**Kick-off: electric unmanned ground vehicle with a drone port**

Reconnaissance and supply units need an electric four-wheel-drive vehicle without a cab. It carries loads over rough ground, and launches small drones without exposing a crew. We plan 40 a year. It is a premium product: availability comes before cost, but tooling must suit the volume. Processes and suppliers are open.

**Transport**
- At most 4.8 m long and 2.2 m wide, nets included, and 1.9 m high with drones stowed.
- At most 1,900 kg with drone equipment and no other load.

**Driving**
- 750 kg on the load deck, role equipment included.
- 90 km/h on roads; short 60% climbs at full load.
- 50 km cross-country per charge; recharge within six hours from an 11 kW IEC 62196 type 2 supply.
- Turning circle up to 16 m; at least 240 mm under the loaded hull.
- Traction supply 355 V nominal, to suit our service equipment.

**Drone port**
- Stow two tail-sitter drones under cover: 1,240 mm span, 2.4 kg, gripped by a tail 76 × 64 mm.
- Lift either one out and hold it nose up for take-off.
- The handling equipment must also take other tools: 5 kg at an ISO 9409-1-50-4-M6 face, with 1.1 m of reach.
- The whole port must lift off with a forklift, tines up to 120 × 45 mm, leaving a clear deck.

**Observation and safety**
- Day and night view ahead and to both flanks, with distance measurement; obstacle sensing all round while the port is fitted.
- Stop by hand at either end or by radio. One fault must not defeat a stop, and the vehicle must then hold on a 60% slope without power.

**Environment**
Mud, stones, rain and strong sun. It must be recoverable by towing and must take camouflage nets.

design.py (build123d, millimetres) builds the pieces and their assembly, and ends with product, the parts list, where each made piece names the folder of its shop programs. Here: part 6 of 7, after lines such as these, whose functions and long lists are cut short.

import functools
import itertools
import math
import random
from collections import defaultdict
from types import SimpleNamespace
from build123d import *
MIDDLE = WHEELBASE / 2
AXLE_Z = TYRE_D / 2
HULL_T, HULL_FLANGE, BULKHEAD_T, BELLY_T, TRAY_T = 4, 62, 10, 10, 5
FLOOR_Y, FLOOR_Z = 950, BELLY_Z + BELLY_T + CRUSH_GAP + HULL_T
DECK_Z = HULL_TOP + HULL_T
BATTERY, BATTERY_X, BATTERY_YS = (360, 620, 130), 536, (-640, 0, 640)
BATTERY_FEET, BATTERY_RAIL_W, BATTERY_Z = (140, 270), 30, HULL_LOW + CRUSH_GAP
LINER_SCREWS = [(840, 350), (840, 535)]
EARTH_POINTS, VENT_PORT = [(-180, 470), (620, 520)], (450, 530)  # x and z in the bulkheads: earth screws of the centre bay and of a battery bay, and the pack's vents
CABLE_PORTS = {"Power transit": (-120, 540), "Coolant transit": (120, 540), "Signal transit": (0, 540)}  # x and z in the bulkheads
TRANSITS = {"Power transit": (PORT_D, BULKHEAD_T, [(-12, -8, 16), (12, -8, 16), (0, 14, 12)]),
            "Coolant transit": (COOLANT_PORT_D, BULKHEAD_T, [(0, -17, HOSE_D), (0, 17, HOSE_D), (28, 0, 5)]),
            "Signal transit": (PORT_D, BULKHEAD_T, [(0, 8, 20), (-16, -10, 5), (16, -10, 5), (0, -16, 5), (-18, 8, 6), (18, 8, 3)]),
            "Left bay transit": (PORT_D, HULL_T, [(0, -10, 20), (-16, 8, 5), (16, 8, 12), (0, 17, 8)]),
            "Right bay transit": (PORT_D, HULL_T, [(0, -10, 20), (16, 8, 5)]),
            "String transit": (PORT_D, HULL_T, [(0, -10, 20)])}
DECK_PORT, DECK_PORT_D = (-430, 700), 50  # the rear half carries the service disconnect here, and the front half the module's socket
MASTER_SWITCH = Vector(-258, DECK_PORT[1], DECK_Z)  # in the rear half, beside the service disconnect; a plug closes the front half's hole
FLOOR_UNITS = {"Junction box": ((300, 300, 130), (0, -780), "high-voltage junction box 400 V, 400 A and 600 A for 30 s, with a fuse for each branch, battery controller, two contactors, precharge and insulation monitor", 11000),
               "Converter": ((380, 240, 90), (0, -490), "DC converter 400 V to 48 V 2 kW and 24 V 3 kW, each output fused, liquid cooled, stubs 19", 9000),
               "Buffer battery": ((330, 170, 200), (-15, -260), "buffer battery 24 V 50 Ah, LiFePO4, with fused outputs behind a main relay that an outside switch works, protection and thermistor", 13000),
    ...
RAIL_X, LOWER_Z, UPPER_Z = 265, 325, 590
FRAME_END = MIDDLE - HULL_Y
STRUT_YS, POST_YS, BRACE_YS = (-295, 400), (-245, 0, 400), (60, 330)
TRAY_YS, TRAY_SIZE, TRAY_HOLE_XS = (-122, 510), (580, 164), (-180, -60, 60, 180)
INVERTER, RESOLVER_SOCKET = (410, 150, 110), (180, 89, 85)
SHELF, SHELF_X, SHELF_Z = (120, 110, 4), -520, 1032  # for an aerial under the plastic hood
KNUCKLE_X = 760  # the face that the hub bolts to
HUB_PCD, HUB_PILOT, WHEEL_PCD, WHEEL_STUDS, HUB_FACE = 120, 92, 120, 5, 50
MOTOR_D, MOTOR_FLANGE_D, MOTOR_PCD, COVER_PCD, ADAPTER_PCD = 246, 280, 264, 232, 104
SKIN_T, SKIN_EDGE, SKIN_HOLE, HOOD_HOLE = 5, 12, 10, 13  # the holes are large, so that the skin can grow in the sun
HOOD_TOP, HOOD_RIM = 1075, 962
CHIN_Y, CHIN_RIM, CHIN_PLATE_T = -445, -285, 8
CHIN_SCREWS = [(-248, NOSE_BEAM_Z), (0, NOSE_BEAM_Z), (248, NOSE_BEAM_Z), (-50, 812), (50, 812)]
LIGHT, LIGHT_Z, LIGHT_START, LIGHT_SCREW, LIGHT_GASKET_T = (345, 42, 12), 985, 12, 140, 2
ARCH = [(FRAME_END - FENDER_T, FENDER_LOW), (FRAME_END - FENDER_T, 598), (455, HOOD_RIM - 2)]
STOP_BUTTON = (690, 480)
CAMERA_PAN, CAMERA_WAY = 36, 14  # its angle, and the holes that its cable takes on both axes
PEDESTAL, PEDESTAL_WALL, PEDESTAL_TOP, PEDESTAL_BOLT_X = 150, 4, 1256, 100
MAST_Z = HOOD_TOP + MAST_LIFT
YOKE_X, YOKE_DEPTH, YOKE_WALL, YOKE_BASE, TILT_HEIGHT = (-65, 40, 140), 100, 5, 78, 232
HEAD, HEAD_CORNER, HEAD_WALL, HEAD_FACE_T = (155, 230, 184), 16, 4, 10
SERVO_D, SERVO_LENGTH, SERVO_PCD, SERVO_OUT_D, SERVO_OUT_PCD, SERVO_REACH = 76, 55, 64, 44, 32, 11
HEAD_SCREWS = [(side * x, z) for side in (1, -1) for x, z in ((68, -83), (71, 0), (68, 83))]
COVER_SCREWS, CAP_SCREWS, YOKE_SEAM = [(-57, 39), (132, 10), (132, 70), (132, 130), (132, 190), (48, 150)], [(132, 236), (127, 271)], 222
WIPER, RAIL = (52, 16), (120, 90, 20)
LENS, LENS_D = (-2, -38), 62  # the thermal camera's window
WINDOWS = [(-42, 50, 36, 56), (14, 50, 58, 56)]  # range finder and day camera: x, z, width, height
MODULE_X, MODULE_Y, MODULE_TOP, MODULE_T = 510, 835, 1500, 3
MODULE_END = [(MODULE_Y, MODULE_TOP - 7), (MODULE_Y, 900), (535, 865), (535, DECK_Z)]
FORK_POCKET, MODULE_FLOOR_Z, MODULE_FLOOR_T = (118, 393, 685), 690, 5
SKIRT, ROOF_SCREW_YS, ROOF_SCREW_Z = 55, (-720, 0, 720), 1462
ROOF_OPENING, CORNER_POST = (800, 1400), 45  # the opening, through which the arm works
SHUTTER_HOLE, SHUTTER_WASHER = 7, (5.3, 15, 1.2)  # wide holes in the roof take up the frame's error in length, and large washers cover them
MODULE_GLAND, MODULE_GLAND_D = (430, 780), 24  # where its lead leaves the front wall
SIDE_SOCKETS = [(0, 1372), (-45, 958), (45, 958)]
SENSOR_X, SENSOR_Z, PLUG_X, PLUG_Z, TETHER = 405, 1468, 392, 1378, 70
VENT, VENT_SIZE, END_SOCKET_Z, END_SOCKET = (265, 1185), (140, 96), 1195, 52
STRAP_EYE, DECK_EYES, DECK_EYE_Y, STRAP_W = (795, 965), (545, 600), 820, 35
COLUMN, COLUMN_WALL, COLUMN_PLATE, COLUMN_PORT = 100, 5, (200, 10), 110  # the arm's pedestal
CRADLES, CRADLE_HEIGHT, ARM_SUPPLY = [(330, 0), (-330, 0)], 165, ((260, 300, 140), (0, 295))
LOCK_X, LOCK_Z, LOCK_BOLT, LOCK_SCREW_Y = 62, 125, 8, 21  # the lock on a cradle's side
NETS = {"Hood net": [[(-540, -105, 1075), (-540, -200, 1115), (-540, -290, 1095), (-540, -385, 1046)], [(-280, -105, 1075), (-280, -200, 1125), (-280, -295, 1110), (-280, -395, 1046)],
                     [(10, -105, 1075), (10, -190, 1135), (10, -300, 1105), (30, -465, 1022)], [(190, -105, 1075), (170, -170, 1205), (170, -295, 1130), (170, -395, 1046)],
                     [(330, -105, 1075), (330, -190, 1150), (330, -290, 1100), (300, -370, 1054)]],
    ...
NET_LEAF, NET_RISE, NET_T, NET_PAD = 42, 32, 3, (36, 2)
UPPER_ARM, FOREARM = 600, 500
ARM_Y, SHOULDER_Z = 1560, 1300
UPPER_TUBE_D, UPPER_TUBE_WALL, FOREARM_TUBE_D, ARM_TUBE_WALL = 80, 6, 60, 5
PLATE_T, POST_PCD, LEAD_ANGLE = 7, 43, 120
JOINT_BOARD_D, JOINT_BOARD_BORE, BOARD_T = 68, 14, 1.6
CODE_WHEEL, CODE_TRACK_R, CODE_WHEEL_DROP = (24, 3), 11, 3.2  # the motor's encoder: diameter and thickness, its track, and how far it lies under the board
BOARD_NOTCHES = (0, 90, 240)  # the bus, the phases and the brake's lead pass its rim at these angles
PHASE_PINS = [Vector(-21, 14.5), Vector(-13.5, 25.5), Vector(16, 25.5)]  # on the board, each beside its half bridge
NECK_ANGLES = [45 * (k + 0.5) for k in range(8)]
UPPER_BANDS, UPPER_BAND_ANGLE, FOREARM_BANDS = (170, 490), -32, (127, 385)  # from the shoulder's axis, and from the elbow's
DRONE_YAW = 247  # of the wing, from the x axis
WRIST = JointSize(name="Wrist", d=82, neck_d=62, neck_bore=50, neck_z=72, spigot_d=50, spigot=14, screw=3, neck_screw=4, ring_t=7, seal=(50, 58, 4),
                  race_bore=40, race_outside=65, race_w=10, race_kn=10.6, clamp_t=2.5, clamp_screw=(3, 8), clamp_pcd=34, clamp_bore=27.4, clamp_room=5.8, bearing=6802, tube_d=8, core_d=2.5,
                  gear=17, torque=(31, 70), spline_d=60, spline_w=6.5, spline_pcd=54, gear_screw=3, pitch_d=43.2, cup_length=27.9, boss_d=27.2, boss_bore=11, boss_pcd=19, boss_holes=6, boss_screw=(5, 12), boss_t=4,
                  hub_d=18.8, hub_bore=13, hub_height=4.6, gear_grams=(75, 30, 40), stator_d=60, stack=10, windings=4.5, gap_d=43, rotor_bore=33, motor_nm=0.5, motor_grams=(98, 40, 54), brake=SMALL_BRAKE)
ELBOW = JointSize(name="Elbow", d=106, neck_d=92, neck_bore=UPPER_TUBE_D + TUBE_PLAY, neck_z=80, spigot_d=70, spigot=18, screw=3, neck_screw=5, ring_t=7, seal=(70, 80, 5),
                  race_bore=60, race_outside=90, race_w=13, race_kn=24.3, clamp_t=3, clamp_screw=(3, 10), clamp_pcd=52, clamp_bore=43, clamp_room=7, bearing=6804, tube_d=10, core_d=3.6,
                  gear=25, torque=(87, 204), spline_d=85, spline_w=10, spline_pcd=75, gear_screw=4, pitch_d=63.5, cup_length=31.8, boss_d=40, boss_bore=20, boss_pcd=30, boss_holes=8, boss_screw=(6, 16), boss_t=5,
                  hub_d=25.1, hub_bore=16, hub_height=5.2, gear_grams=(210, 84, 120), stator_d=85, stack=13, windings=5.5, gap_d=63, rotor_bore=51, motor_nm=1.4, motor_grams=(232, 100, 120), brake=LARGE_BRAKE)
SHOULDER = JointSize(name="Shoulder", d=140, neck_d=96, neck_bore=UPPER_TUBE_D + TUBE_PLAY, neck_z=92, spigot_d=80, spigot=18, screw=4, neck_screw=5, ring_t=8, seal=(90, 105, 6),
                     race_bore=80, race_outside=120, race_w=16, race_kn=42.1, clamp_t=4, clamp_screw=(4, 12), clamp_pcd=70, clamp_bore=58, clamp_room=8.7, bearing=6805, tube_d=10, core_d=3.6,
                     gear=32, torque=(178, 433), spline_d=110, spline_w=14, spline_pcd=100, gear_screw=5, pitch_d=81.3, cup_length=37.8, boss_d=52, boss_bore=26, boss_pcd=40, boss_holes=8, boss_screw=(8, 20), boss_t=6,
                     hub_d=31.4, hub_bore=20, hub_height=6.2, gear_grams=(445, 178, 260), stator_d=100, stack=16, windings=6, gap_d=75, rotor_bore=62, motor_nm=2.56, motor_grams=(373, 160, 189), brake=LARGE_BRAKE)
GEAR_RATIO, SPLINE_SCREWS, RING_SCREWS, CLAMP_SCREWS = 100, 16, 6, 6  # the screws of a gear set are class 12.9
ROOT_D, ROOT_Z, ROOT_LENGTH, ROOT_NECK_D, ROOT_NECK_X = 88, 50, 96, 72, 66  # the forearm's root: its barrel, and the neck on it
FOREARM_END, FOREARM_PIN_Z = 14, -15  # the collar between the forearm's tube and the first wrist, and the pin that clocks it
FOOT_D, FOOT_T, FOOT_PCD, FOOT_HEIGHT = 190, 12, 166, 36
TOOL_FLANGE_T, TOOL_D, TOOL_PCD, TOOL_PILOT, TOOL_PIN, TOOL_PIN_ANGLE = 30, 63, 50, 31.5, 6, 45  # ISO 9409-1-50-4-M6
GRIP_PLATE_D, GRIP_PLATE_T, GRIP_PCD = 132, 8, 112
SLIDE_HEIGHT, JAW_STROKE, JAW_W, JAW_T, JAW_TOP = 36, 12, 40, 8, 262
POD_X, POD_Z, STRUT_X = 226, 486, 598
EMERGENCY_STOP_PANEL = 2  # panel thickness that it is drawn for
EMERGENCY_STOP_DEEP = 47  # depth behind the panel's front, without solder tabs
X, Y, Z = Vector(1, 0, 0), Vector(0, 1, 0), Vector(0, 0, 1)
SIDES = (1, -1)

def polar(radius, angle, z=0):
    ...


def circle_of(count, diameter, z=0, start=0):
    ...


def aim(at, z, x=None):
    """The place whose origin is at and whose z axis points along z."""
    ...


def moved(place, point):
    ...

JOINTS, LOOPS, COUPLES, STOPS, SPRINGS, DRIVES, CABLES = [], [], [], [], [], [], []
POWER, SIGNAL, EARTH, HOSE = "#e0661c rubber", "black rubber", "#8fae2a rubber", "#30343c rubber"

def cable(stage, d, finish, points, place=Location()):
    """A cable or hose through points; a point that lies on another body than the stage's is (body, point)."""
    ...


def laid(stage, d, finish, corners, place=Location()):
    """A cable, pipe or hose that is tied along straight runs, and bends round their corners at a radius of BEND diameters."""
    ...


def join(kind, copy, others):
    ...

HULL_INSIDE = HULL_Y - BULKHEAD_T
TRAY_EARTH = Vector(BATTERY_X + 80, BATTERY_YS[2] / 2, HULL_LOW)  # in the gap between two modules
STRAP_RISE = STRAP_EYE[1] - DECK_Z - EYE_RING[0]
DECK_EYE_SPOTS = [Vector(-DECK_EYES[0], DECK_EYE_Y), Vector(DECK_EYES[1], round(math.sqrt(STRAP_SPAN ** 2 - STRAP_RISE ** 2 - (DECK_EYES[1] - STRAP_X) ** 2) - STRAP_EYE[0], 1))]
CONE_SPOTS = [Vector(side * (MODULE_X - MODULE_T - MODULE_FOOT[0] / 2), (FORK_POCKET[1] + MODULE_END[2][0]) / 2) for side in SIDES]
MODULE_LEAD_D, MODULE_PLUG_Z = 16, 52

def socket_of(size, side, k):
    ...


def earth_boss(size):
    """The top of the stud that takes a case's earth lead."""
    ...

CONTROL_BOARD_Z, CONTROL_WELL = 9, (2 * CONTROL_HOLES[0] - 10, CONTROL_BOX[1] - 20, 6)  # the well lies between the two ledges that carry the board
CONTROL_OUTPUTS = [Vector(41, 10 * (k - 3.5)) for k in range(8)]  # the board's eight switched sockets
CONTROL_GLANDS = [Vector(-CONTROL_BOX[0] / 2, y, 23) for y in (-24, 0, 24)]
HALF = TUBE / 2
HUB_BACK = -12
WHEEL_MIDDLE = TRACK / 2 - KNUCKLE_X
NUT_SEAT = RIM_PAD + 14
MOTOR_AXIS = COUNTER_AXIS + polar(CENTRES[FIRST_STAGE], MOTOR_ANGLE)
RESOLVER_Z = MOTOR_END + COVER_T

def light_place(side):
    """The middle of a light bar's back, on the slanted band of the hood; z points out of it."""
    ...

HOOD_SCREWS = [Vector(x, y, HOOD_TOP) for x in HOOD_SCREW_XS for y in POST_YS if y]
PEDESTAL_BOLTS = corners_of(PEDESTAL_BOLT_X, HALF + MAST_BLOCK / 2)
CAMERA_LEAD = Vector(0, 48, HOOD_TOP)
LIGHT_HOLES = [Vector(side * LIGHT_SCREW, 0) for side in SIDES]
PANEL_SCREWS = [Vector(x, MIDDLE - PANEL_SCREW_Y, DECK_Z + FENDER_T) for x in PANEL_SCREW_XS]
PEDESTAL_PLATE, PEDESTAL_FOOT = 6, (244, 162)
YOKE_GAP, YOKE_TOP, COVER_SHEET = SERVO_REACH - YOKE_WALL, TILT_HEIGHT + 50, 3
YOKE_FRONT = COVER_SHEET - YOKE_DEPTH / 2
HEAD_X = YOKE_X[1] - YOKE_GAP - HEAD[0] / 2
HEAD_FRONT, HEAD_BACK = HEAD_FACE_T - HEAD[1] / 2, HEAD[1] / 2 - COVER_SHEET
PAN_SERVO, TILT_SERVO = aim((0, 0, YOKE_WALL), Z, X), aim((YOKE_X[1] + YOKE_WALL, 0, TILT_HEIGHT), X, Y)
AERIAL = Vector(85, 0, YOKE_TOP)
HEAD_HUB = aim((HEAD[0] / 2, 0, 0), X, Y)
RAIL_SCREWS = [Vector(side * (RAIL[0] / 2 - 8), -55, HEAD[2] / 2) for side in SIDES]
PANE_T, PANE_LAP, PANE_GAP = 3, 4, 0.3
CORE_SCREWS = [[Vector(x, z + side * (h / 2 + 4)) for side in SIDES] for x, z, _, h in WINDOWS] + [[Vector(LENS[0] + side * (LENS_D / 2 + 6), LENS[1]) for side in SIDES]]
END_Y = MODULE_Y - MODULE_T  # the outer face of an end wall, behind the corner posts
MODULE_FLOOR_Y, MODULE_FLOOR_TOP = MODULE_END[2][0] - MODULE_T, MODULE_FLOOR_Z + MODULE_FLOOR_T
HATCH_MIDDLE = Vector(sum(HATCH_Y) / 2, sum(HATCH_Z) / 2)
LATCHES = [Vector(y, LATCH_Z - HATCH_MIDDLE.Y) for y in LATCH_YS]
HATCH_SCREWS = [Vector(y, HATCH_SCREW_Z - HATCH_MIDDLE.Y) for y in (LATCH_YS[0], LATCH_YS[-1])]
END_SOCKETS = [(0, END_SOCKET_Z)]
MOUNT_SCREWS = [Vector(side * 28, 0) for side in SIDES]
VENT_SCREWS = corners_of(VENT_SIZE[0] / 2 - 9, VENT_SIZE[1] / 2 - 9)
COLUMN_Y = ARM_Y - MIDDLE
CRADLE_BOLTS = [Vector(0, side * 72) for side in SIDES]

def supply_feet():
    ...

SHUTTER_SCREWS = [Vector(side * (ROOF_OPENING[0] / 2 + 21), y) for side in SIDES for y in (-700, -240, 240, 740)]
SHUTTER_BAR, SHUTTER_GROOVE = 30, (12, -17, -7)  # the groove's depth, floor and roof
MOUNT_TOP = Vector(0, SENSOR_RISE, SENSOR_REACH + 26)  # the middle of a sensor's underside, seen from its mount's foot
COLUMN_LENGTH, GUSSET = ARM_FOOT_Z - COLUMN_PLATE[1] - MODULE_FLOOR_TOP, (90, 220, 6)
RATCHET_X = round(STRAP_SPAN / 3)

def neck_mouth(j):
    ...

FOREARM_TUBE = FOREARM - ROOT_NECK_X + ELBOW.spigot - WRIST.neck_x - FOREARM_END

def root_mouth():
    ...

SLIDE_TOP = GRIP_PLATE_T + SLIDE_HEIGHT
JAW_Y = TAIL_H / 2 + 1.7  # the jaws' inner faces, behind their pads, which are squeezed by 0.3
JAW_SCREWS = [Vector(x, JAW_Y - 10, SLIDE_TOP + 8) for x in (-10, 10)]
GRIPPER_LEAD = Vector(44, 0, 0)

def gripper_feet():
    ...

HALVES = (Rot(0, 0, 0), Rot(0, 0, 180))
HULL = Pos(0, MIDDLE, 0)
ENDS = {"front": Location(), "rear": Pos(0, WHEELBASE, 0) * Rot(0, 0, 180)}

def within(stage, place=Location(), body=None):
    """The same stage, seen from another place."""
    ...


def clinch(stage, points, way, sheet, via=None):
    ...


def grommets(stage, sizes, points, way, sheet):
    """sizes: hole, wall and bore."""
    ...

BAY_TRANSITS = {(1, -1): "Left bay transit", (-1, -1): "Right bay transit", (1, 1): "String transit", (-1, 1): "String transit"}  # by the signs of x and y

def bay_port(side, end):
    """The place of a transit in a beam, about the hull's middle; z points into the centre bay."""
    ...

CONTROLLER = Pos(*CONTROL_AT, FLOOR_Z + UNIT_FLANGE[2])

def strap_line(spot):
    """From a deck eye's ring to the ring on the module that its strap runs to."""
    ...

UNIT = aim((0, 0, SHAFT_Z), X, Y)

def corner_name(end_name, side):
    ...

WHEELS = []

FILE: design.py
def fit_wheel(vehicle, name, place):
    hub = within(vehicle, place, f"{name} wheel")
    _, tyre = hub.unit([("Rim", Location()), ("Tyre", Pos(0, 0, WHEEL_MIDDLE))], Z, 260)
    hub.put_all("Wheel nut", circle_of(WHEEL_STUDS, WHEEL_PCD, NUT_SEAT), Z, 80)
    WHEELS.append([f"{name} wheel", tyre])


# ================================================================ Fitting the bodywork, the camera and the nets


def fit_bodywork(vehicle, name):
    """Gives the hood."""
    end = within(vehicle, ENDS[name])
    for side in SIDES:
        fender = end.group(f"{name} fender {'one' if side > 0 else 'two'}")
        liner = fender.put("Arch liner", Pos(side * LINER_SCREWS[0][0], 0, 0))
        fender.put("Left fender leg" if side > 0 else "Right fender leg", way=side * X, travel=60, weld=liner)
        end.mount(fender, [Y * -4, side * X * 250])
        end.screws("button", 6, 12, [(side * x, ARCH[0][0], z) for x, z in LINER_SCREWS], -Y)
    end.put("Back panel", way=[Vector(0, 40, 60), Z * 500])
    end.screws("button", 6, 12, PANEL_SCREWS, Z)
    end.put("Chin", way=-Y, travel=220)
    end.put_all("Panel screw", [aim((x, CHIN_Y, z), -Y) for x, z in CHIN_SCREWS], -Y, 14)
    top = end.group(f"{name} hood")
    hood = top.put("Hood")
    for place in map(light_place, SIDES):
        lamp = within(top, place)
        lamp.put("Light gasket", way=Z, travel=30)
        lamp.put("Head light" if name == "front" else "Tail light", Pos(0, 0, LIGHT_GASKET_T), Z, 30)
        lamp.screws("button", 5, 12, [p - Z * SKIN_T for p in LIGHT_HOLES], -Z)
    button = within(top, Pos(*STOP_BUTTON, HOOD_TOP))
    button.unit([("Emergency stop body", Location()), ("Emergency stop head", Location())], Z, 30)
    button.put("Emergency stop nut", Pos(0, 0, EMERGENCY_STOP_PANEL - SKIN_T), -Z, 140)
    button.put("Emergency stop contacts", way=-Z, travel=140)
    grommets(top, (20, SKIN_T, 14), [CAMERA_LEAD], Z, hood)
    end.mount(top, Z, 200)
    end.put_all("Panel screw", HOOD_SCREWS, Z, 14)
    if name == "rear":
        end.put("Charge inlet", Pos(0, 0, MAST_Z), Z, 60)
        tower_bolts(end, sideways=False)
    return hood


def tower_bolts(end, sideways=True):
    for p in PEDESTAL_BOLTS:
        end.screws("bolt", 10, 25, [p + Z * (MAST_Z + PEDESTAL_PLATE)], Z, via=[X * p.X] if sideways else ())


def fit_servo(yoke, place, name, output, via):
    """Its case belongs to the yoke."""
    seat = within(yoke, place)
    parts = seat.unit([("Servo case", Location()), ("Servo output", Location(), output)], [Z * (SERVO_REACH + 0.5), via])
    seat.screws("flat", 4, 12, circle_of(4, SERVO_PCD, -YOKE_WALL, 45), -Z)
    DRIVES.append({"joint": name, "by": parts, "rated": 12, "peak": 24, "speed": 60, "brake": True})  # what holds it is its self-locking worm


def build_camera(vehicle):
    camera = vehicle.group("camera")
    foot = camera.put("Pedestal foot", Pos(0, 0, MAST_Z))
    tube = camera.put("Pedestal tube", Pos(0, 0, (MAST_Z + PEDESTAL_TOP) / 2) * Rot(0, 90, 0), Z, 30, weld=foot)
    top = camera.put("Pedestal top", Pos(0, 0, PEDESTAL_TOP - PEDESTAL_PLATE), Z, 30, weld=tube)
    camera.put(f"Cable bush {CAMERA_WAY}x{PEDESTAL_PLATE}", Pos(0, 0, PEDESTAL_TOP - PEDESTAL_PLATE), Z, 20, press=top)
    pan = Pos(0, 0, PEDESTAL_TOP + YOKE_GAP) * Rot(0, 0, CAMERA_PAN)
    yoke = camera.group("camera yoke", pan, "camera yoke")
    yoke.put("Yoke")
    fit_servo(yoke, PAN_SERVO, "camera pan", "chassis", Y * -100)
    fit_servo(yoke, TILT_SERVO, "camera tilt", "camera head", X * -100)
    front = within(yoke, aim((0, YOKE_FRONT, 0), -Y, X))
    front.put("Yoke cover", way=Z, travel=20)  # it, the cap, and the head's back and face go on a bead of silicone sealant
    front.put("Yoke cap", way=Z, travel=20)
    front.screws("button", 4, 12, [(*p, COVER_SHEET) for p in COVER_SCREWS + CAP_SCREWS], Z)
    yoke.put("Aerial", AERIAL, Z, 20)

    head = within(yoke, Pos(HEAD_X, 0, TILT_HEIGHT), "camera head")
    shell = head.group("camera shell")
    case = shell.put("Camera head")
    shell.put(f"Cable bush {CAMERA_WAY}x12", HEAD_HUB * Pos(0, 0, -12), X, 20, press=case)
    head.mount(shell, -X, 160)
    head.screws("cap", 5, 12, [moved(HEAD_HUB, p) for p in circle_of(4, SERVO_OUT_PCD, -HEAD_WALL, 45)], -X, via=[Y * -160])
    head.put("Head plug", aim(-HEAD_HUB.position, -X), -X, 20, press=case)
    head.put("Camera back", aim((0, HEAD[1] / 2, 0), -Y, X), Y, 20)
    head.screws("button", 4, 12, [(x, HEAD[1] / 2, z) for x, z in HEAD_SCREWS], Y)
    head.put("Head rail", Pos(0, RAIL_SCREWS[0].Y, HEAD[2] / 2), Z, 20)
    head.screws("button", 4, 6, [p + Z * 2 for p in RAIL_SCREWS], Z)
    optics = head.group("camera optics", aim((0, HEAD_FRONT, 0), -Y, X))
    face = optics.put("Camera face")
    for window, core, (x, z, *_), screws in zip(("Range finder window", "Day window", "Thermal window"), ("Range finder", "Day camera", "Thermal camera"), (*WINDOWS, LENS), CORE_SCREWS):
        optics.put(window, Pos(x, z, HEAD_FACE_T - PANE_T), Z, 20, glue=face)
        optics.put(core, way=-Z, travel=130)
        optics.screws("cap", 3, 6, [p - Z * 2 for p in screws], -Z, via=[Z * -110])
    drive = optics.put("Wiper drive", Pos(*WIPER), -Z, 130)
    optics.put("Wiper arm", Pos(*WIPER), Z, 20, press=drive)
    head.mount(optics, -Y, 130)
    head.screws("cap", 4, 16, [(x, 3 - HEAD[1] / 2, z) for x, z in HEAD_SCREWS], -Y)
    camera.mount(yoke, Z, 30)
    camera.screws("cap", 5, 16, [moved(pan, p) for p in circle_of(4, SERVO_OUT_PCD, -YOKE_GAP - PEDESTAL_PLATE, 45)], -Z, via=[Z * -180])
    vehicle.mount(camera, Z, 60)
    tower_bolts(vehicle)
    yoke.joint("camera pan", "hinge", "chassis", "camera yoke", (0, 0, YOKE_WALL), Z)  # endless: all leads end at the slip ring
    yoke.joint("camera tilt", "hinge", "camera yoke", "camera head", TILT_SERVO.position, -X, range=[-90, 90])


def throw_nets(vehicle, hoods):
    for name, rows in NETS.items():
        spots = [Vector(row[0]) + Vector(row[1][0] - row[0][0], row[1][1] - row[0][1]).normalized() * (NET_PAD[0] / 2 + 2) for row in rows[1:-1]]
        vehicle.put(name, sew=vehicle.put_all("Net pad", spots, Z, 20, glue=hoods[name == "Rear net"]))
        vehicle.steps[-1]["in_place"] = "tied"  # a net is thrown over and pressed on its pads, whose loop halves are sewn to it


# ================================================================ Building the module, and strapping it down


def fit_sockets(wall, name, points, *parts):
    """Sockets, each with those further parts, in a wall whose outer face is z = 0; their nuts come in through the open top."""
    sockets = [wall.unit([(part, Pos(*p)) for part in (name, *parts)], Z, 30)[0] for p in points]
    wall.put_all("Socket nut", [aim((*p, -MODULE_T), -Z) for p in points], [Z * -60, Y * 700])
    return sockets


SIDE_WALL = aim((MODULE_X, 0, 0), X, Y)
HATCH_PLACES = [Pos(s * HATCH_MIDDLE.X, HATCH_MIDDLE.Y, -MODULE_T) for s in SIDES]


def module_side(module, name, half):
    """A side wall with what is welded and pressed into it. Gives the group and the sheet."""
    side = module.group(f"module {name} side", half)
    sheet = side.put("Module side")
    outside = within(side, SIDE_WALL)
    outside.put_all("Hatch frame", HATCH_PLACES, -Z, 80, weld=sheet)
    outside.put_all("Lashing pad", [(s * STRAP_EYE[0], STRAP_EYE[1], -MODULE_T) for s in SIDES], -Z, 60, weld=sheet)
    clinch(outside, [(y, ROOF_SCREW_Z, -MODULE_T) for y in ROOF_SCREW_YS], -Z, sheet)
    return side, sheet


def fit_module_side(outside):
    """Hatches, sockets and eye bolts of one side. Gives the eye bolts."""
    for place in HATCH_PLACES:
        hatch = within(outside, place)
        hatch.put("Hatch", way=Z, travel=20)
        hatch.put_all("Latch knob", [Pos(p + Z * MODULE_T) for p in LATCHES], Z, 20)
        hatch.screws("button", 6, 10, [p + Z * MODULE_T for p in HATCH_SCREWS], Z)
    fit_sockets(outside, "Capped socket", SIDE_SOCKETS)
    return outside.put_all("Eye bolt", [Pos(s * STRAP_EYE[0], STRAP_EYE[1]) * Rot(0, 0, s * STRAP_SLOPE) for s in SIDES], Z, 30)


def fit_module_end(wall):
    fit_sockets(wall, "Service socket", END_SOCKETS)
    for side, socket in zip(SIDES, fit_sockets(wall, "Panel socket", [(side * PLUG_X, PLUG_Z) for side in SIDES], "Socket cap")):
        wall.put("Angled plug", Pos(side * PLUG_X, PLUG_Z), Z, 30, press=socket)
    vent = within(wall, Pos(*VENT))
    vent.put("Louvre", way=Z, travel=20)
    vent.put("Fan unit", Pos(0, 0, -MODULE_T), [Z * -40, Y * 500])
    vent.screws("button", 4, 16, [p + Z * 4 for p in VENT_SCREWS], Z)


STRAP_SLOPE = math.degrees(math.atan2(STRAP_RISE, STRAP_EYE[0] + DECK_EYE_Y))
END_WALL = aim((0, -END_Y, 0), -Y, X)


def weld_module(module, decks):
    """The bare shell, which is powder-coated before anything is fitted to it. Gives its end walls."""
    floor = module.put("Module floor", Pos(0, 0, MODULE_FLOOR_Z))
    guide_ys = [side * y for side in SIDES for y in (FORK_POCKET[0] - MODULE_T / 2, FORK_POCKET[1] + MODULE_T / 2)]
    guides = module.put_all("Fork guide", [aim((0, y, (MODULE_FLOOR_Z + DECK_Z) / 2), Y, X) for y in guide_ys], -Z, 30, weld=floor)
    for guide, y in zip(guides, guide_ys):
        join("rests", guide, decks[y < 0])
    stand = within(module, Pos(0, COLUMN_Y, MODULE_FLOOR_TOP))
    column = stand.put("Arm column", Pos(0, 0, COLUMN_LENGTH / 2) * Rot(0, 90, 0), Z, 30, weld=floor)
    for angle in (0, 90, 180, 270):
        stand.put("Column gusset", Rot(0, 0, angle) * aim((COLUMN / 2, 0, 0), -Y, X), polar(1, angle, 1), 60, weld=[floor, column])
    plate = stand.put("Column plate", Pos(0, 0, COLUMN_LENGTH), Z, 30, weld=column)
    ends, feet = [], []
    for half, name, guide, deck in zip(HALVES, ("front", "rear"), (guides[3], guides[1]), decks[::-1]):
        end, view = module.group(f"module {name} wall", half), within(module, half)
        ends.append(end.put("Module end", weld=floor))
        clinch(within(end, END_WALL), [(side * SENSOR_X + p.X, SENSOR_Z, -MODULE_T) for side in SIDES for p in MOUNT_SCREWS], -Z, ends[-1])
        view.mount(end, -Y, 100)
        feet += view.put_all("Module foot", [Z * DECK_Z - p for p in CONE_SPOTS], -Z, 30, weld=[guide, ends[-1]], rests=deck)
    for half, name, near in zip(HALVES, ("left", "right"), (feet[1:3], feet[::3])):
        side, sheet = module_side(module, name, half)
        join("weld", sheet, [floor, *ends, *guides, *near])
        within(module, half).mount(side, X, 120)
    stand.put_all("Dowel", circle_of(2, FOOT_PCD, COLUMN_LENGTH), Z, 400, press=plate)
    grommets(stand, (12, COLUMN_WALL, 8), [(0, COLUMN / 2, COLUMN_LENGTH - COLUMN_PORT)], Y, column)
    return ends

def build_module(vehicle, decks):
    """Gives its eye bolts: left rear, left front, right front, right rear."""
    module, eyes = vehicle.group("module", HULL), []
    for half, end, bore in zip(HALVES, weld_module(module, decks), (MODULE_LEAD_D, 0)):
        view = within(module, half)
        fit_module_end(within(view, END_WALL))
        grommets(view, (MODULE_GLAND_D, MODULE_T, bore), [(MODULE_GLAND[0], -MODULE_END[2][0], MODULE_GLAND[1])], -Y, end)
        eyes += fit_module_side(within(view, SIDE_WALL))
    module.put("Arm supply", Pos(*ARM_SUPPLY[1], MODULE_FLOOR_TOP), Z, 900)
    module.screws("button", 6, 16, [p + Z * MODULE_FLOOR_Z for p in supply_feet()], -Z)
    for at in CRADLES:
        cradle = module.group(f"{'left' if at[0] > 0 else 'right'} cradle", Pos(*at, MODULE_FLOOR_TOP))
        cup, seat = cradle.put("Drone cradle"), within(cradle, aim((LOCK_X, 0, LOCK_Z), X, Y))
        seat.put_all("Insert", [(side * LOCK_SCREW_Y, 0, 0) for side in SIDES], Z, 20, press=cup)
        seat.put("Drone lock", way=Z, travel=30)
        seat.screws("cap", 4, 12, [(side * LOCK_SCREW_Y, 0, 4) for side in SIDES], Z)
        module.mount(cradle, Z, 900)
        module.through_bolts(6, 20, [Vector(*at, MODULE_FLOOR_TOP + 6) + p for p in CRADLE_BOLTS], Z, 6 + MODULE_FLOOR_T, "button")
    roof = module.group("roof")
    roof.put("Roof")
    under = Pos(0, 0, MODULE_TOP - MODULE_T)
    DRIVES.append({"joint": "shutter", "by": roof.unit([("Shutter frame", under), ("Shutter bar", under, "shutter")], -Z, 80), "rated": 150, "peak": 200, "speed": 150, "brake": True})
    roof.put_all("Shutter washer", [p + Z * MODULE_TOP for p in SHUTTER_SCREWS], Z, 20)  # bedded on sealant
    roof.screws("button", 5, 12, [p + Z * (MODULE_TOP + SHUTTER_WASHER[2]) for p in SHUTTER_SCREWS], Z)
    roof.joint("shutter", "slide", "chassis", "shutter", (0, ROOF_OPENING[1] / 2, MODULE_TOP - 15), -Y, range=[0, ROOF_OPENING[1] - SHUTTER_BAR])
    module.mount(roof, Z, 140)
    for half, name in zip(HALVES, ("front", "rear")):
        view = within(module, half)
        view.screws("button", 6, 12, [(MODULE_X + MODULE_T, y, ROOF_SCREW_Z) for y in ROOF_SCREW_YS], X)
        for side in SIDES:
            foot = END_WALL * Pos(side * SENSOR_X, SENSOR_Z, MODULE_T)
            corner = view.group(f"{name} sensor {'one' if side > 0 else 'two'}", foot)
            corner.put("Ball mount")
            corner.put("Corner sensor", MOUNT_TOP, Y, 20)
            corner.screws("cap", 5, 12, [MOUNT_TOP + Vector(s * 32, -5) for s in SIDES], -Y)
            view.mount(corner, -Y, 120)
            view.screws("button", 6, 16, [moved(foot, p + Z * 6) for p in MOUNT_SCREWS], -Y)
    vehicle.mount(module, Z, 600)
    within(vehicle, HULL * HALVES[1]).put("Module plug", Pos(*DECK_PORT, DECK_Z), [Z * 25, X * -600])
    return eyes


def strap_down(vehicle, deck_eyes, module_eyes):
    left_rear, left_front, right_front, right_rear = module_eyes
    uppers = (right_front, left_front, left_rear, right_rear)
    for (half, spot), lower, upper in zip(itertools.product(HALVES, DECK_EYE_SPOTS), deck_eyes, uppers):
        low, high = strap_line(spot)
        along = (high - low).normalized()
        out = X * math.copysign(1, spot.X)
        place = HULL * half * aim(low, along.cross(out), along)
        webbing = vehicle.put("Strap webbing", place, tie=[lower, upper])
        vehicle.steps[-1]["in_place"] = "threaded"  # a strap is hooked into its eyes; its hooks are drawn as closed loops
        vehicle.put("Strap ratchet", place * Pos(RATCHET_X, 0, 0))
        vehicle.steps[-1]["along"] = webbing


# ================================================================ Building the arm


def arm_joint(parent, j, name, place, housed, output, turn=0, inverted=False, **limits):
    """One joint as a group: housed is the body of its housing and output that of its flange, which stands turned by turn."""
    kind, brake, rotor, out = j.name, j.brake, f"{name} rotor", Rot(0, 0, turn)
    g = parent.group(f"{name} joint", place, housed)
    housing = g.put(f"{kind} housing")
    front = g.bearing(j.bearing, Pos(0, 0, j.bearing_z), Z, rotor)
    join("press", front[1], housing)
    stator, _ = g.unit([(f"{kind} stator", Location()), (f"{kind} windings", Location())], Z)
    join("glue", stator, housing)

    spindle = g.group(f"{name} spindle", body=rotor)
    shaft = spindle.put(f"{kind} rotor shaft", press=front[0])
    magnets = spindle.put(f"{kind} rotor", way=Z, glue=shaft)
    g.mount(spindle, Z, 150)
    shield = g.group(f"{name} shield")
    plate = shield.put(f"{kind} motor plate")
    shield.put(f"Cable bush 6x{PLATE_T}", polar(j.lead_r, LEAD_ANGLE, j.plate_z), Z, 20, press=plate)
    back = shield.bearing(6802, Pos(0, 0, j.plate_z), -Z, rotor, travel=20)
    join("press", back[1], plate)
    join("press", back[0], shaft)
    g.mount(shield, Z, 80)
    g.screws("cap", 3, 12, circle_of(3, j.plate_pcd, j.brake_z, 60), Z)
    _, disc = g.unit([(f"{brake.name} brake magnet", Pos(0, 0, j.brake_z)), (f"{brake.name} brake rotor", Pos(0, 0, j.brake_z), rotor)], Z, 60)
    join("press", disc, shaft)
    if brake.pcd != POST_PCD:
        g.screws("cap", 3, 25, circle_of(3, brake.pcd, j.brake_z + brake.t, 90), Z)
    g.put_all(f"{brake.name} standoff", circle_of(3, POST_PCD, j.brake_z + brake.t, 90), Z, 50)
    g.put("Motor encoder ring", Pos(0, 0, j.board_z - CODE_WHEEL_DROP - CODE_WHEEL[1]), Z, 40, rotor, glue=shaft)

    g.put(f"{kind} circular spline", way=-Z, travel=80)
    g.screws("cap", j.gear_screw, {3: 12, 4: 16, 5: 22}[j.gear_screw], circle_of(SPLINE_SCREWS, j.spline_pcd, j.seat_z - j.spline_w), -Z)
    generator = g.put(f"{kind} wave generator", way=-Z, travel=80, body=rotor, press=shaft)
    end = g.group(f"{name} output", out, output)
    flange = end.put(f"{kind} output flange")
    inner, outer = end.unit([(f"{kind} roller bearing inner ring", Location()), (f"{kind} roller bearing outer ring", Location(), housed)], Z, 40)
    join("press", inner, flange)
    join("press", outer, housing)
    end.put(f"{kind} clamp ring", Pos(0, 0, j.race_w), Z, 20)
    end.screws("cap", *j.clamp_screw, circle_of(CLAMP_SCREWS, j.clamp_pcd, j.race_w + j.clamp_t, 30), Z)
    cup = end.put(f"{kind} flexspline", way=Z, travel=20)
    end.screws("cap", *j.boss_screw, circle_of(j.boss_holes, j.boss_pcd, j.cup_z + j.boss_t), Z)
    tube = end.put(f"{kind} cable tube", way=Z, travel=80, glue=flange)
    g.mount(end, -Z, 170)
    lid = g.group(f"{name} seal ring")
    ring = lid.put(f"{kind} bearing ring")
    lid.put("Shaft seal {}x{}x{}".format(*j.seal), Pos(0, 0, -j.ring_t), -Z, 20, press=ring)
    g.mount(lid, -Z, 50)
    g.screws("flat", j.screw, {3: 12, 4: 16}[j.screw], circle_of(RING_SCREWS, j.ring_pcd, -j.ring_t, 30), -Z)

    g.put("Joint board", Pos(0, 0, j.board_z), Z, 40)
    g.put("Output encoder ring" if j is WRIST else "Large encoder ring", Pos(0, 0, j.board_z + BOARD_T), Z, 30, output, glue=tube)
    g.put(f"{kind} cap gasket", Pos(0, 0, j.length), Z, 50, glue=housing)
    g.put(f"{kind} cap", way=Z, travel=50)
    g.put_all("Sealing screw", circle_of(3, POST_PCD, j.board_z + BOARD_T + 14, 90), Z, 40)

    top, (_, phases, coil) = j.board_z + BOARD_T, BOARD_NOTCHES
    fork = polar(31, phases, top + 5)
    cable(g, 4, SIGNAL, [*(polar(j.lead_r, LEAD_ANGLE, z) for z in (j.plate_z - 2, j.brake_z)), polar(j.lead_r, LEAD_ANGLE - 10, j.board_z - 8), polar(32.5, phases, j.board_z), fork])
    for pin in PHASE_PINS:
        cable(g, 2, SIGNAL, [fork, Vector(pin.X * 0.8, pin.Y + 4, top + 13), pin + Z * (top + 8)])
    cable(g, 1.5, SIGNAL, [polar(brake.d / 2, coil, j.brake_z + 9), polar(brake.d / 2 + 3, coil, j.board_z - 8), polar(32.5, coil, top), polar(30, coil, top + 10), polar(26, coil, top + 7)])
    rated, peak = j.torque
    g.joint(name, "hinge", *((output, housed) if inverted else (housed, output)), (0, 0, j.race_w / 2), Z, range=limits["range"])
    g.joint(rotor, "hinge", housed, rotor, (0, 0, j.stator_z), Z)
    COUPLES.append({"follows": rotor, "drive": name, "ratio": GEAR_RATIO if inverted else -GEAR_RATIO, "between": [generator, cup], "unit": True})
    DRIVES.append({"joint": name, "by": [stator, magnets], "rated": min(rated, round(0.7 * GEAR_RATIO * j.motor_nm)), "peak": peak, "speed": limits["speed"], "brake": True})
    return g


def neck_screws(stage, mouth, outside, size, spigot, length, body):
    """The radial screws of a neck whose mouth is at z = 0 of mouth. The spigot is wetted with removable retaining compound, which fills its play."""
    for angle in NECK_ANGLES:
        stage.screws("flat", size, length, [moved(mouth, polar(outside / 2, angle, -spigot / 2))], moved(mouth, polar(1, angle)) - mouth.position, body)


ARM_PLANE = SHOULDER.neck_x + SHOULDER.offset
FOREARM_PLANE = ARM_PLANE + ELBOW.offset + ROOT_Z
WRIST_STEP = WRIST.offset + WRIST.neck_x
ELBOW_Z, WRIST_Y = SHOULDER_Z + UPPER_ARM, ARM_Y - FOREARM
ARM_PLACES = [aim((0, ARM_Y, SHOULDER_Z - SHOULDER.neck_z), Z, X),
              aim((ARM_PLANE - SHOULDER.neck_z, ARM_Y, SHOULDER_Z), X, Z),
              aim((ARM_PLANE + ELBOW.neck_z, ARM_Y, ELBOW_Z), -X, -Z),
              aim((FOREARM_PLANE - WRIST.neck_z, WRIST_Y, ELBOW_Z), X, Y),
              aim((FOREARM_PLANE - WRIST_STEP, WRIST_Y - WRIST.neck_z, ELBOW_Z), Y, X),
              aim((FOREARM_PLANE - WRIST_STEP, WRIST_Y - WRIST_STEP, ELBOW_Z + WRIST.neck_z), -Z, Y)]
TOOL = Pos(FOREARM_PLANE - WRIST_STEP, WRIST_Y - WRIST_STEP, ELBOW_Z + WRIST.offset + TOOL_FLANGE_T) * Rot(0, 0, DRONE_YAW)
UPPER_STRAPS = [Pos(ARM_PLANE, ARM_Y, SHOULDER_Z + z) * Rot(0, 0, UPPER_BAND_ANGLE) for z in UPPER_BANDS]
FOREARM_STRAPS = [aim((FOREARM_PLANE, ARM_Y - y, ELBOW_Z), -Y, -Z) for y in FOREARM_BANDS]
ARM_BODIES = ["chassis", "shoulder", "upper arm", "forearm", "wrist", "hand", "gripper"]


def build_arm(vehicle):
    base, shoulder, elbow, first, second, third = ARM_PLACES
    big, mid, small = SHOULDER, ELBOW, WRIST
    arm = vehicle.group("arm")
    foot = base * Pos(0, 0, big.face_z)
    arm.put("Arm foot", foot)
    arm.mount(arm_joint(arm, big, "arm base", base, "shoulder", "chassis", inverted=True, range=[-180, 180], speed=100), Z, 60)
    neck_screws(arm, foot, big.neck_d, big.neck_screw, big.spigot, 16, "chassis")
    arm.mount(arm_joint(arm, big, "shoulder", shoulder, "upper arm", "shoulder", inverted=True, range=[-120, 120], speed=100), X, 60)
    neck_screws(arm, base * neck_mouth(big), big.neck_d, big.neck_screw, big.spigot, 16, "shoulder")
    upper = arm.put("Upper arm tube", shoulder * neck_mouth(big) * Pos(0, 0, -big.spigot), Z, 60, "upper arm")
    neck_screws(arm, shoulder * neck_mouth(big), big.neck_d, big.neck_screw, big.spigot, 16, "upper arm")
    arm.mount(arm_joint(arm, mid, "elbow", elbow, "upper arm", "forearm", range=[-70, 250], speed=140), Z, 60)
    neck_screws(arm, elbow * neck_mouth(mid), mid.neck_d, mid.neck_screw, mid.spigot, 12, "upper arm")

    root = aim((FOREARM_PLANE - ROOT_Z, ARM_Y, ELBOW_Z), X, -Y)
    arm.put("Forearm root", root, X, 60, "forearm")
    neck_screws(arm, root * Rot(180, 0, 0), ROOT_D, mid.neck_screw, mid.spigot, 16, "forearm")
    start = root * root_mouth() * Pos(0, 0, -mid.spigot)
    tube = arm.put("Forearm tube", start, -Y, 60, "forearm")
    neck_screws(arm, root * root_mouth(), ROOT_NECK_D, mid.neck_screw, mid.spigot, 12, "forearm")
    arm.put("Forearm end", start * Pos(0, 0, FOREARM_TUBE), -Y, 60, "forearm", glue=tube)
    pin = start * aim((FOREARM_TUBE_D / 2 - 12.3, 0, FOREARM_TUBE + FOREARM_PIN_Z), X)
    arm.put("Dowel 5x12", pin, moved(pin, Z) - pin.position, 20, "forearm", press=tube)
    wrist = dict(range=[-180, 180], speed=180)
    for k, (place, way, turn) in enumerate(((first, -Y, 0), (second, -X, 0), (third, -Y, -DRONE_YAW))):
        housed, output = ARM_BODIES[3 + k:5 + k]
        arm.mount(arm_joint(arm, small, f"wrist {k + 1}", place, housed, output, turn, **wrist), way, 60)
        neck_screws(arm, place * neck_mouth(small), small.neck_d, small.neck_screw, small.spigot, 12, housed)
    flange = TOOL * Pos(0, 0, -TOOL_FLANGE_T)
    face = arm.put("Tool flange", flange, Z, 60, "gripper")
    arm.put("Sealing plug 16", flange * Pos(0, 0, TOOL_FLANGE_T - 6), Z, 20, "gripper", press=face)  # closes the last wrist's cable way, which this tool doesn't use
    arm.put("Dowel 6x12", TOOL * Pos(polar(TOOL_PCD / 2, TOOL_PIN_ANGLE, -7)), Z, 30, "gripper", press=face)
    neck_screws(arm, flange * Rot(180, 0, 0), TOOL_D, small.neck_screw, small.spigot, 12, "gripper")
    for name, places, body, held in (("Upper arm strap", UPPER_STRAPS, "upper arm", upper), ("Forearm strap", FOREARM_STRAPS, "forearm", tube)):
        for place in places:
            arm.put(name, place, body=body, tie=held)
            arm.steps[-1]["in_place"] = "tied"
    vehicle.mount(arm, Z, 450)
    vehicle.screws("cap", 8, 22, [moved(foot, p) for p in circle_of(4, FOOT_PCD, FOOT_T - FOOT_HEIGHT, 45)], Z)


def build_gripper(vehicle):
    hand = within(vehicle, TOOL, "gripper")
    plate = hand.put("Gripper plate", way=Z, travel=30)
    grommets(hand, (12, GRIP_PLATE_T, 7), [GRIPPER_LEAD + Z * GRIP_PLATE_T], Z, plate)
    hand.screws("flat", 6, 16, circle_of(4, TOOL_PCD, GRIP_PLATE_T), Z)
    slide, carriage = hand.unit([("Gripper slide", Location()), ("Gripper carriage", Location(), "jaw")], Z, 30)
    hand.screws("cap", 4, 12, [p + Z * (GRIP_PLATE_T + 5) for p in gripper_feet()], Z)
    for turn, body in ((Rot(0, 0, 0), "jaw"), (Rot(0, 0, 180), "gripper")):
        finger = within(hand, turn, body)
        jaw = finger.put("Gripper jaw", way=Z, travel=30)
        finger.screws("cap", 4, 12, [p + Z * 6 for p in JAW_SCREWS], Z)
        finger.put("Jaw pad", aim((0, JAW_Y, JAW_TOP - 64), -Y, X), -Y, 10, glue=jaw)
    shell = hand.group("gripper cup")
    cup = shell.put("Gripper cup")
    shell.put_all("Insert", [aim(p, -Z) for p in circle_of(4, GRIP_PCD, GRIP_PLATE_T, 45)], -Z, 20, press=cup)
    hand.mount(shell, Z, 300)
    for p in circle_of(4, GRIP_PCD, 0, 45):
        hand.screws("cap", 4, 16, [p], -Z, via=[p])
    hand.joint("gripper", "slide", "gripper", "jaw", (0, JAW_Y, SLIDE_TOP), Y, range=[0, JAW_STROKE])
    DRIVES.append({"joint": "gripper", "by": [slide, carriage], "rated": 150, "peak": 200, "speed": 30})
    motors = [("Drone motor", Pos(side * POD_X, 0, POD_Z) * Rot(0, 0, 35 - 20 * side)) for side in SIDES]
    tail, *_ = hand.unit([("Drone tail", Location()), ("Drone airframe", Location()), ("Drone hatch", Location()), ("Left wing joint", Location()), ("Right wing joint", Location()), *motors], Z, 200)
    join("rests", tail, cup)


# ================================================================ Cables and hoses
# They are tied to the frame every 200, and end in plugs, lugs or hose clips; ties, plugs and clips are left out


def placed_points(place, *points):
    return [moved(place, p) for p in points]


in_hull = functools.partial(placed_points, HULL)


def on_unit(name, point):
    return moved(HULL, Vector(*FLOOR_UNITS[name][1], FLOOR_Z) + point)


def plug(name, side, k, lane):
    """A socket of a unit on the hull's floor, and the corner where its cable reaches its lane, that far from the hull's middle."""
    at = on_unit(name, socket_of(FLOOR_UNITS[name][0], side, k))
    return [at, Vector(side * lane, at.Y, at.Z)]


def port(name, bore, end="front", inside=70, outside=70):
    """Through one bore of a bulkhead's transit, from the hull into that end."""
    (x, z), (across, up, _) = CABLE_PORTS[f"{name} transit"], TRANSITS[f"{name} transit"][2][bore]
    return [moved(ENDS[end], (x + across, FRAME_END + y, z + up)) for y in (inside, -outside)]


def bay_way(side, end, bore, inside, outside):
    """Through one bore of a beam's transit, from the centre bay into a battery bay."""
    across, up, _ = TRANSITS[BAY_TRANSITS[side, end]][2][bore]
    return placed_points(HULL * bay_port(side, end), (across, up, inside), (across, up, -outside))


def deck_port(half, aside):
    """The underside of the fitting in one half of the deck, and the corner below it."""
    return [moved(HULL * half, Vector(*DECK_PORT, DECK_Z - depth) + aside) for depth in (45, 135)]


def inverter(side, k):
    return socket_of(INVERTER, side, k) + INVERTER_AT


def on_motor_case(radius, angle, x):
    return moved(UNIT, MOTOR_AXIS + polar(radius, angle, x))


STRING_D, FEED_D, PHASE_D, EARTH_D, BRAKE_D = 20, 16, 18, 5, 5  # screened single cores of 95, 50 and 70 square mm; earth leads of 16 square mm
INVERTER_AT, MODULE_TOP_Z = Vector(0, TRAY_YS[0], UPPER_Z + HALF + TRAY_T), BATTERY_Z + BATTERY[2]


def lay_power(vehicle):
    x, z, last = BATTERY_X + 40 - BATTERY[0] / 2, MODULE_TOP_Z + 14, BATTERY_YS[2] + BATTERY[1] / 2 - 40
    for half, y in itertools.product(HALVES, BATTERY_YS[:2]):  # from module to module
        laid(vehicle, STRING_D, POWER, [(x, y + BATTERY[1] / 2 - 40, z), (x, y + BATTERY_YS[2] - BATTERY[1] / 2 + 40, z)], HULL * half)
    # The two strings meet in the service disconnect
    laid(vehicle, STRING_D, POWER, in_hull((x, last, z)) + [bay_way(side, 1, 0, 0, reach)[1] for side, reach in ((1, 40), (-1, 75))] + deck_port(HALVES[0], X * 11)[::-1])
    laid(vehicle, STRING_D, POWER, in_hull((-x, last, z), (-441, 860, z)) + deck_port(HALVES[0], X * -11)[::-1])
    for side in SIDES:
        laid(vehicle, STRING_D, POWER, in_hull((side * x, -last, z)) + bay_way(side, -1, 0, 32, 40)[::-1] + plug("Junction box", side, -2, 196)[::-1])
        # the cell monitors, in a chain to the battery controller
        chain = [Vector(side * (x + 60), y + dy, MODULE_TOP_Z + dz) for y in BATTERY_YS[::-1] for dy, dz in ((60, 14), (0, 3), (-60, 14))][1:]
        laid(vehicle, 5, SIGNAL, in_hull(*chain) + bay_way(side, -1, 1, 34, 50)[::-1] + in_hull((side * 250, -740, 470)) + plug("Junction box", side, 1, 240)[::-1])
    laid(vehicle, 12, POWER, plug("Junction box", -1, 2, 250) + plug("Converter", -1, -1, 250)[::-1])
    laid(vehicle, 12, POWER, plug("Junction box", 1, 2, 275) + plug("Charger", 1, -1, 275)[::-1])
    inlet = placed_points(ENDS["rear"], CAMERA_LEAD + Z * 20, CAMERA_LEAD - Z * 130, (-120, 400, 880))
    laid(vehicle, 12, POWER, inlet + port("Power", 2, "rear", outside=150)[::-1] + in_hull((215, 860, 560), (248, 620, 545), (248, 400, 520), (248, 200, 520)) + plug("Charger", 1, 1, 262)[::-1])
    top = on_motor_case(MOTOR_D / 2 + 22, 90, 158)
    for (name, place), side in zip(ENDS.items(), (-1, 1)):
        for k in (0, 1):  # plus and minus of the inverter
            if name == "front":
                way = plug("Junction box", side, k - 1, 222)
                way += [way[-1] + Z * 118, *port("Power", k, name, 85 + 90 * k)]
            else:
                way = plug("Junction box", side, k - 1, 272) + in_hull(*[(272, y + 40 * k, 528 - 22 * k) for y in (-640, 700)]) + port("Power", k, name, 110 + 45 * k)
            outside = [(-195 + 22 * k, 400, 545), (-205 + 22 * k, 270, 680), (-325 + 22 * k, 130 - 12 * k, 680), (-325 + 22 * k, inverter(-1, k).Y, 675), inverter(-1, k)]
            laid(vehicle, FEED_D, POWER, way + placed_points(place, *outside))
        for k in range(3):  # the motor's phases
            start, end, lane = inverter(1, 1 - k), top + Y * (26 * (k - 1)), 305 + 22 * k
            laid(vehicle, PHASE_D, POWER, [start, (lane, start.Y, start.Z), (lane, end.Y, end.Z + 100), end + Z * 100, end], place)
        resolver, cap = Vector(RESOLVER_SOCKET) + INVERTER_AT, on_motor_case(0, 0, RESOLVER_Z + 8)
        laid(vehicle, 6, SIGNAL, [resolver, resolver + Y * 50, (262, 110, 660), cap + Vector(-1, 0, 110), cap + Vector(-2, 0, 31)], place)


def lay_earth(vehicle):
    """Every case that holds 400 V is bonded to the hull, and so are the battery trays; the mains' earth joins at the charger."""
    boss = lambda name: on_unit(name, earth_boss(FLOOR_UNITS[name][0]))
    ways = {"front": [Vector(100, 690, 492), boss("Junction box") + Vector(20, -20, 7), boss("Junction box")],
            "rear": [*in_hull((-180, 900, 445), (-180, 430, 430), (-180, 200, 478)), boss("Charger") + Vector(0, 20, 5), boss("Charger")]}
    laid(vehicle, EARTH_D, EARTH, [boss("Junction box"), boss("Junction box") + Vector(-5, 40, 2), boss("Converter") + Vector(0, -30, 6), boss("Converter")])
    for half, (name, place) in zip(HALVES[::-1], ENDS.items()):
        centre, bay = ([moved(HULL * half, (x, HULL_INSIDE - y, z)) for y in (3, 30)] for x, z in EARTH_POINTS)
        laid(vehicle, EARTH_D, EARTH, centre + ways[name])
        motor = [on_motor_case(MOTOR_D / 2 + rise, angle, 210) for angle, rise in ((345, 40), (345, 0), (135, 0), (135, 30))]
        laid(vehicle, EARTH_D, EARTH, [centre[0], centre[1] + (centre[1] - centre[0]) * 0.8, *port("Coolant", 2, name, 62, 40), *placed_points(place, (210, 460, 515), *motor[:2])])
        laid(vehicle, EARTH_D, EARTH, [*motor[2:], INVERTER_AT + Vector(185, INVERTER[1] / 2 + 40, 20), INVERTER_AT + Vector(185, INVERTER[1] / 2, 20)], place)
        studs = [Vector(TRAY_EARTH.X, y, MODULE_TOP_Z + 6) for y in BATTERY_YS[::-1]]
        laid(vehicle, EARTH_D, EARTH, bay + placed_points(HULL * half, studs[0] + Vector(0, 40, 4), studs[0]))
        for first, second in zip(studs, studs[1:]):
            laid(vehicle, EARTH_D, EARTH, [first, second], HULL * half)
        laid(vehicle, EARTH_D, EARTH, [TRAY_EARTH + Z * 3, Vector(TRAY_EARTH.X, TRAY_EARTH.Y, MODULE_TOP_Z + 24), studs[0]], HULL * half)


def suspension_way(corner, place, side, rise):
    """A hose or lead from its clip on the frame, along the upper wishbone's rear leg, and through a free loop to its clip on the knuckle.
    The loop is 360 long, and lock, bump and droop ask 280 of it."""
    stretches = {"chassis": [(294, 290, 585), (300, 255, 580), (330, 220, 555)], f"{corner} upper wishbone": [(385, 165, 565), (417, 126, 581), (455, 96, 577), (488, 88, 540), (510, 98, 475), (560, 92, 450), (608, 75, 485)],
                 f"{corner} knuckle": [(645, 52, 522), (690, 36, 500)]}
    return [(body, moved(place, (side * x, y, z + rise))) for body, points in stretches.items() for x, y, z in points]

def lay_low_voltage(vehicle):
    def gland(k, lane):
        return [*placed_points(HULL * CONTROLLER, CONTROL_GLANDS[k] + Vector(30, 0, -8), CONTROL_GLANDS[k] + X * 12), moved(HULL * CONTROLLER, CONTROL_GLANDS[k]) - X * lane]

    laid(vehicle, 12, SIGNAL, plug("Converter", -1, 1, 248) + plug("Buffer battery", -1, -1, 238)[::-1])
    laid(vehicle, 7.5, SIGNAL, plug("Buffer battery", -1, 1, 228) + in_hull((-228, 450, 440)) + gland(0, 40)[::-1])
    laid(vehicle, 7.5, SIGNAL, gland(2, 80) + plug("Computer", -1, -1, 245)[::-1])
    laid(vehicle, 8, SIGNAL, plug("Buffer battery", 1, 1, 228) + in_hull((228, 500, 449)) + plug("Relay box", 1, -1, 228)[::-1])
    laid(vehicle, 6, SIGNAL, plug("Radio", -1, -1, 165) + plug("Computer", -1, 1, 165)[::-1])
    for at in CONTROL_OUTPUTS:
        way = [at + Z * (CONTROL_BOARD_Z + 6), at + Vector(-4, 0, 27), Vector(-10, at.Y / 2, 30), CONTROL_GLANDS[1] + X * 8]
        cable(vehicle, 2.5, SIGNAL, way, HULL * CONTROLLER)
    splice, = in_hull((-262, 400, 470))  # the harness branches here
    laid(vehicle, 7.5, SIGNAL, gland(1, 60) + [splice])
    # steering; brakes and the steering's second supply; pump and fans; Ethernet; remote stop
    for d, unit, lane, over in ((10, "Converter", 276, [(-276, -300, 425), (-276, 250, 425)]), (12, "Buffer battery", 255, [(-255, 250, 449)]), (8, "Relay box", 21, [(-21, 635, 384), (-170, 635, 410)]),
                                (6, "Computer", 190, []), (7, "Radio", 190, [])):
        laid(vehicle, d, SIGNAL, [*plug(unit, -1, 0, lane), *in_hull(*over), splice])
    laid(vehicle, 5, SIGNAL, [*plug("Computer", 1, 0, 255), *in_hull((255, 400, 380), (-230, 400, 380)), splice])  # the steering's second CAN channel, which passes the controller by
    key, relay = moved(HULL, MASTER_SWITCH - Z * 16), on_unit("Buffer battery", Vector(-105, 0, FLOOR_UNITS["Buffer battery"][0][2]))
    laid(vehicle, 4, SIGNAL, [key, key - Z * 26, *in_hull((-279, 620, 545), (-279, -180, 545), (-279, -260, 578)), relay + Z * 29, relay])  # the master switch's two cores
    coils = on_unit("Junction box", Vector(-37, 20, FLOOR_UNITS["Junction box"][0][2] - 6))
    laid(vehicle, 5, SIGNAL, [splice, *in_hull((-240, 250, 470), (-240, -500, 470), (-40, -680, 505)), coils + Z * 32, coils])  # contactor coils
    supply = lambda side, k: socket_of(ARM_SUPPLY[0], side, k) + Vector(ARM_SUPPLY[1][0], MIDDLE + ARM_SUPPLY[1][1], MODULE_FLOOR_TOP)
    socket = deck_port(HALVES[1], Vector())[0]
    # 48 V for the module; its Ethernet, and both stop channels
    laid(vehicle, 12, SIGNAL, plug("Converter", 1, -1, 250) + in_hull((250, -560, 470), (215, -700, 480)) + bay_way(1, -1, 2, 80, 90) + deck_port(HALVES[1], X * -8)[::-1])
    laid(vehicle, 8, SIGNAL, [splice, *in_hull((-200, 0, 480), (235, 0, 480), (235, -700, 497)), *bay_way(1, -1, 3, 53, 60), *deck_port(HALVES[1], X * 8)[::-1]])
    tail, wall = socket + Vector(0, 45, 45 + MODULE_PLUG_Z), Vector(MODULE_GLAND[0], MIDDLE - MODULE_END[2][0], MODULE_GLAND[1])
    laid(vehicle, MODULE_LEAD_D, SIGNAL, [tail, tail + Y * 44, wall - Y * 48, wall + Y * 45, *in_hull((487, -430, 775), *[(487, y, MODULE_FLOOR_TOP + 9) for y in (-300, 200)]), supply(1, 0) + Vector(190, 0, -40), supply(1, 0) + X * 50, supply(1, 0)])
    for name, place in ENDS.items():
        at = functools.partial(placed_points, place)
        node = Vector(-60, 380, 800)  # each end's branches start here
        trunk = in_hull((-268, 250, 480), (-268, -500, 490), (0, -660, 548)) if name == "front" else in_hull((-250, 480, 462), (0, 660, 462), (0, 760, 548))
        laid(vehicle, 20, SIGNAL, [splice, *trunk, *port("Signal", 0, name, outside=215), *at(node)])
        aerial = Vector(SHELF_X, POST_YS[0] + HALF + SHELF[1] / 2, SHELF_Z - 14)
        twin = at(aerial, aerial - Z * 50, (-150, -100, 900), (-85, 400, 840)) + port("Signal", 4, name, outside=195)[::-1]
        hull_way = in_hull((-18, -700, 570), (200, -560, 512), (200, 120, 512)) if name == "front" else in_hull((18, 860, 548), (215, 820, 500), (215, 420, 500))
        laid(vehicle, 6, SIGNAL, twin + hull_way + plug("Computer", 1, -1 if name == "front" else 1, 235)[::-1])  # its two coaxial leads: navigation, and on to the remote stop
        laid(vehicle, 3, SIGNAL, [hull_way[-1], *in_hull((205, 450, 470)), *plug("Radio", 1, 0 if name == "front" else 1, 170)[::-1]])
        branches = [(6, [(-220, 200, 810), (-220, -40, 790), (-255, inverter(-1, -1).Y, 740), inverter(-1, -1) - X * 36, inverter(-1, -1)]),
                    (5, [(200, 330, 920), (560, 450, 960), (*STOP_BUTTON, 980), (*STOP_BUTTON, HOOD_TOP - EMERGENCY_STOP_DEEP)])]
        for side in SIDES:
            lamp = light_place(side)
            branches.append((4, [(side * 130, 120, 940), (side * 170, -90, 970), (side * 400, -140, 990), (side * 560, -300, 992), moved(lamp, Z * -40), lamp.position]))
        if name == "front":
            branches += [(9, [(-120, 400, 810), (-238, 460, 790), (-238, 510, 668), (-205, 510, 668)]), (5, [(60, 420, 840), (170, 510, 840), (170, 510, 740)]),  # brake actuator, pump
                         (8, [(0, 150, 900), CAMERA_LEAD - Z * 110, CAMERA_LEAD + Z * 30, (0, 0, PEDESTAL_TOP - 60), (0, 0, PEDESTAL_TOP + 20)]),
                         (4, [(-120, 120, 800), (-120, -230, 790), (-110, -250, 560), (-88, -250, 457), (-88, -273, 457)])]  # the radiator's fans
            branches += [(8, [(x - 60, 120, 810), (x, -227, 790), (x, -227, 556)]) for x in (60, 100)]  # the rack's two supplies
        for d, points in branches:
            laid(vehicle, d, SIGNAL, [node, *points], place)
        for side in SIDES:  # wheel speed; at the front left this lead hangs in a loop under the frame
            corner = corner_name(name, side)
            on = lambda body, *points: [(body, moved(place, (side * x, y, z))) for x, y, z in points]
            way = on("chassis", (150, 365, 810), (260, 345, 720), (298, 335, 630)) + suspension_way(corner, place, side, -7) + on(f"{corner} knuckle", (710, 48, 470), (714, 54, 425))
            if corner == "front left":
                way = on("chassis", (100, 120, 840), (175, -80, 810), (320, -135, 780), (365, -215, 660), (375, -228, 420), (345, -225, 295), (380, -187, 207))
                way += on(f"{corner} lower wishbone", (500, -130, 222), (605, 5, 228)) + on(f"{corner} knuckle", (675, 48, 285), (712, 58, 375))
            cable(vehicle, 4, SIGNAL, at(node) + way + on(f"{corner} knuckle", (730, 43, AXLE_Z + (-3 if corner == "front left" else 3)), (KNUCKLE_X + HUB_BACK, 37, AXLE_Z)))
    return supply
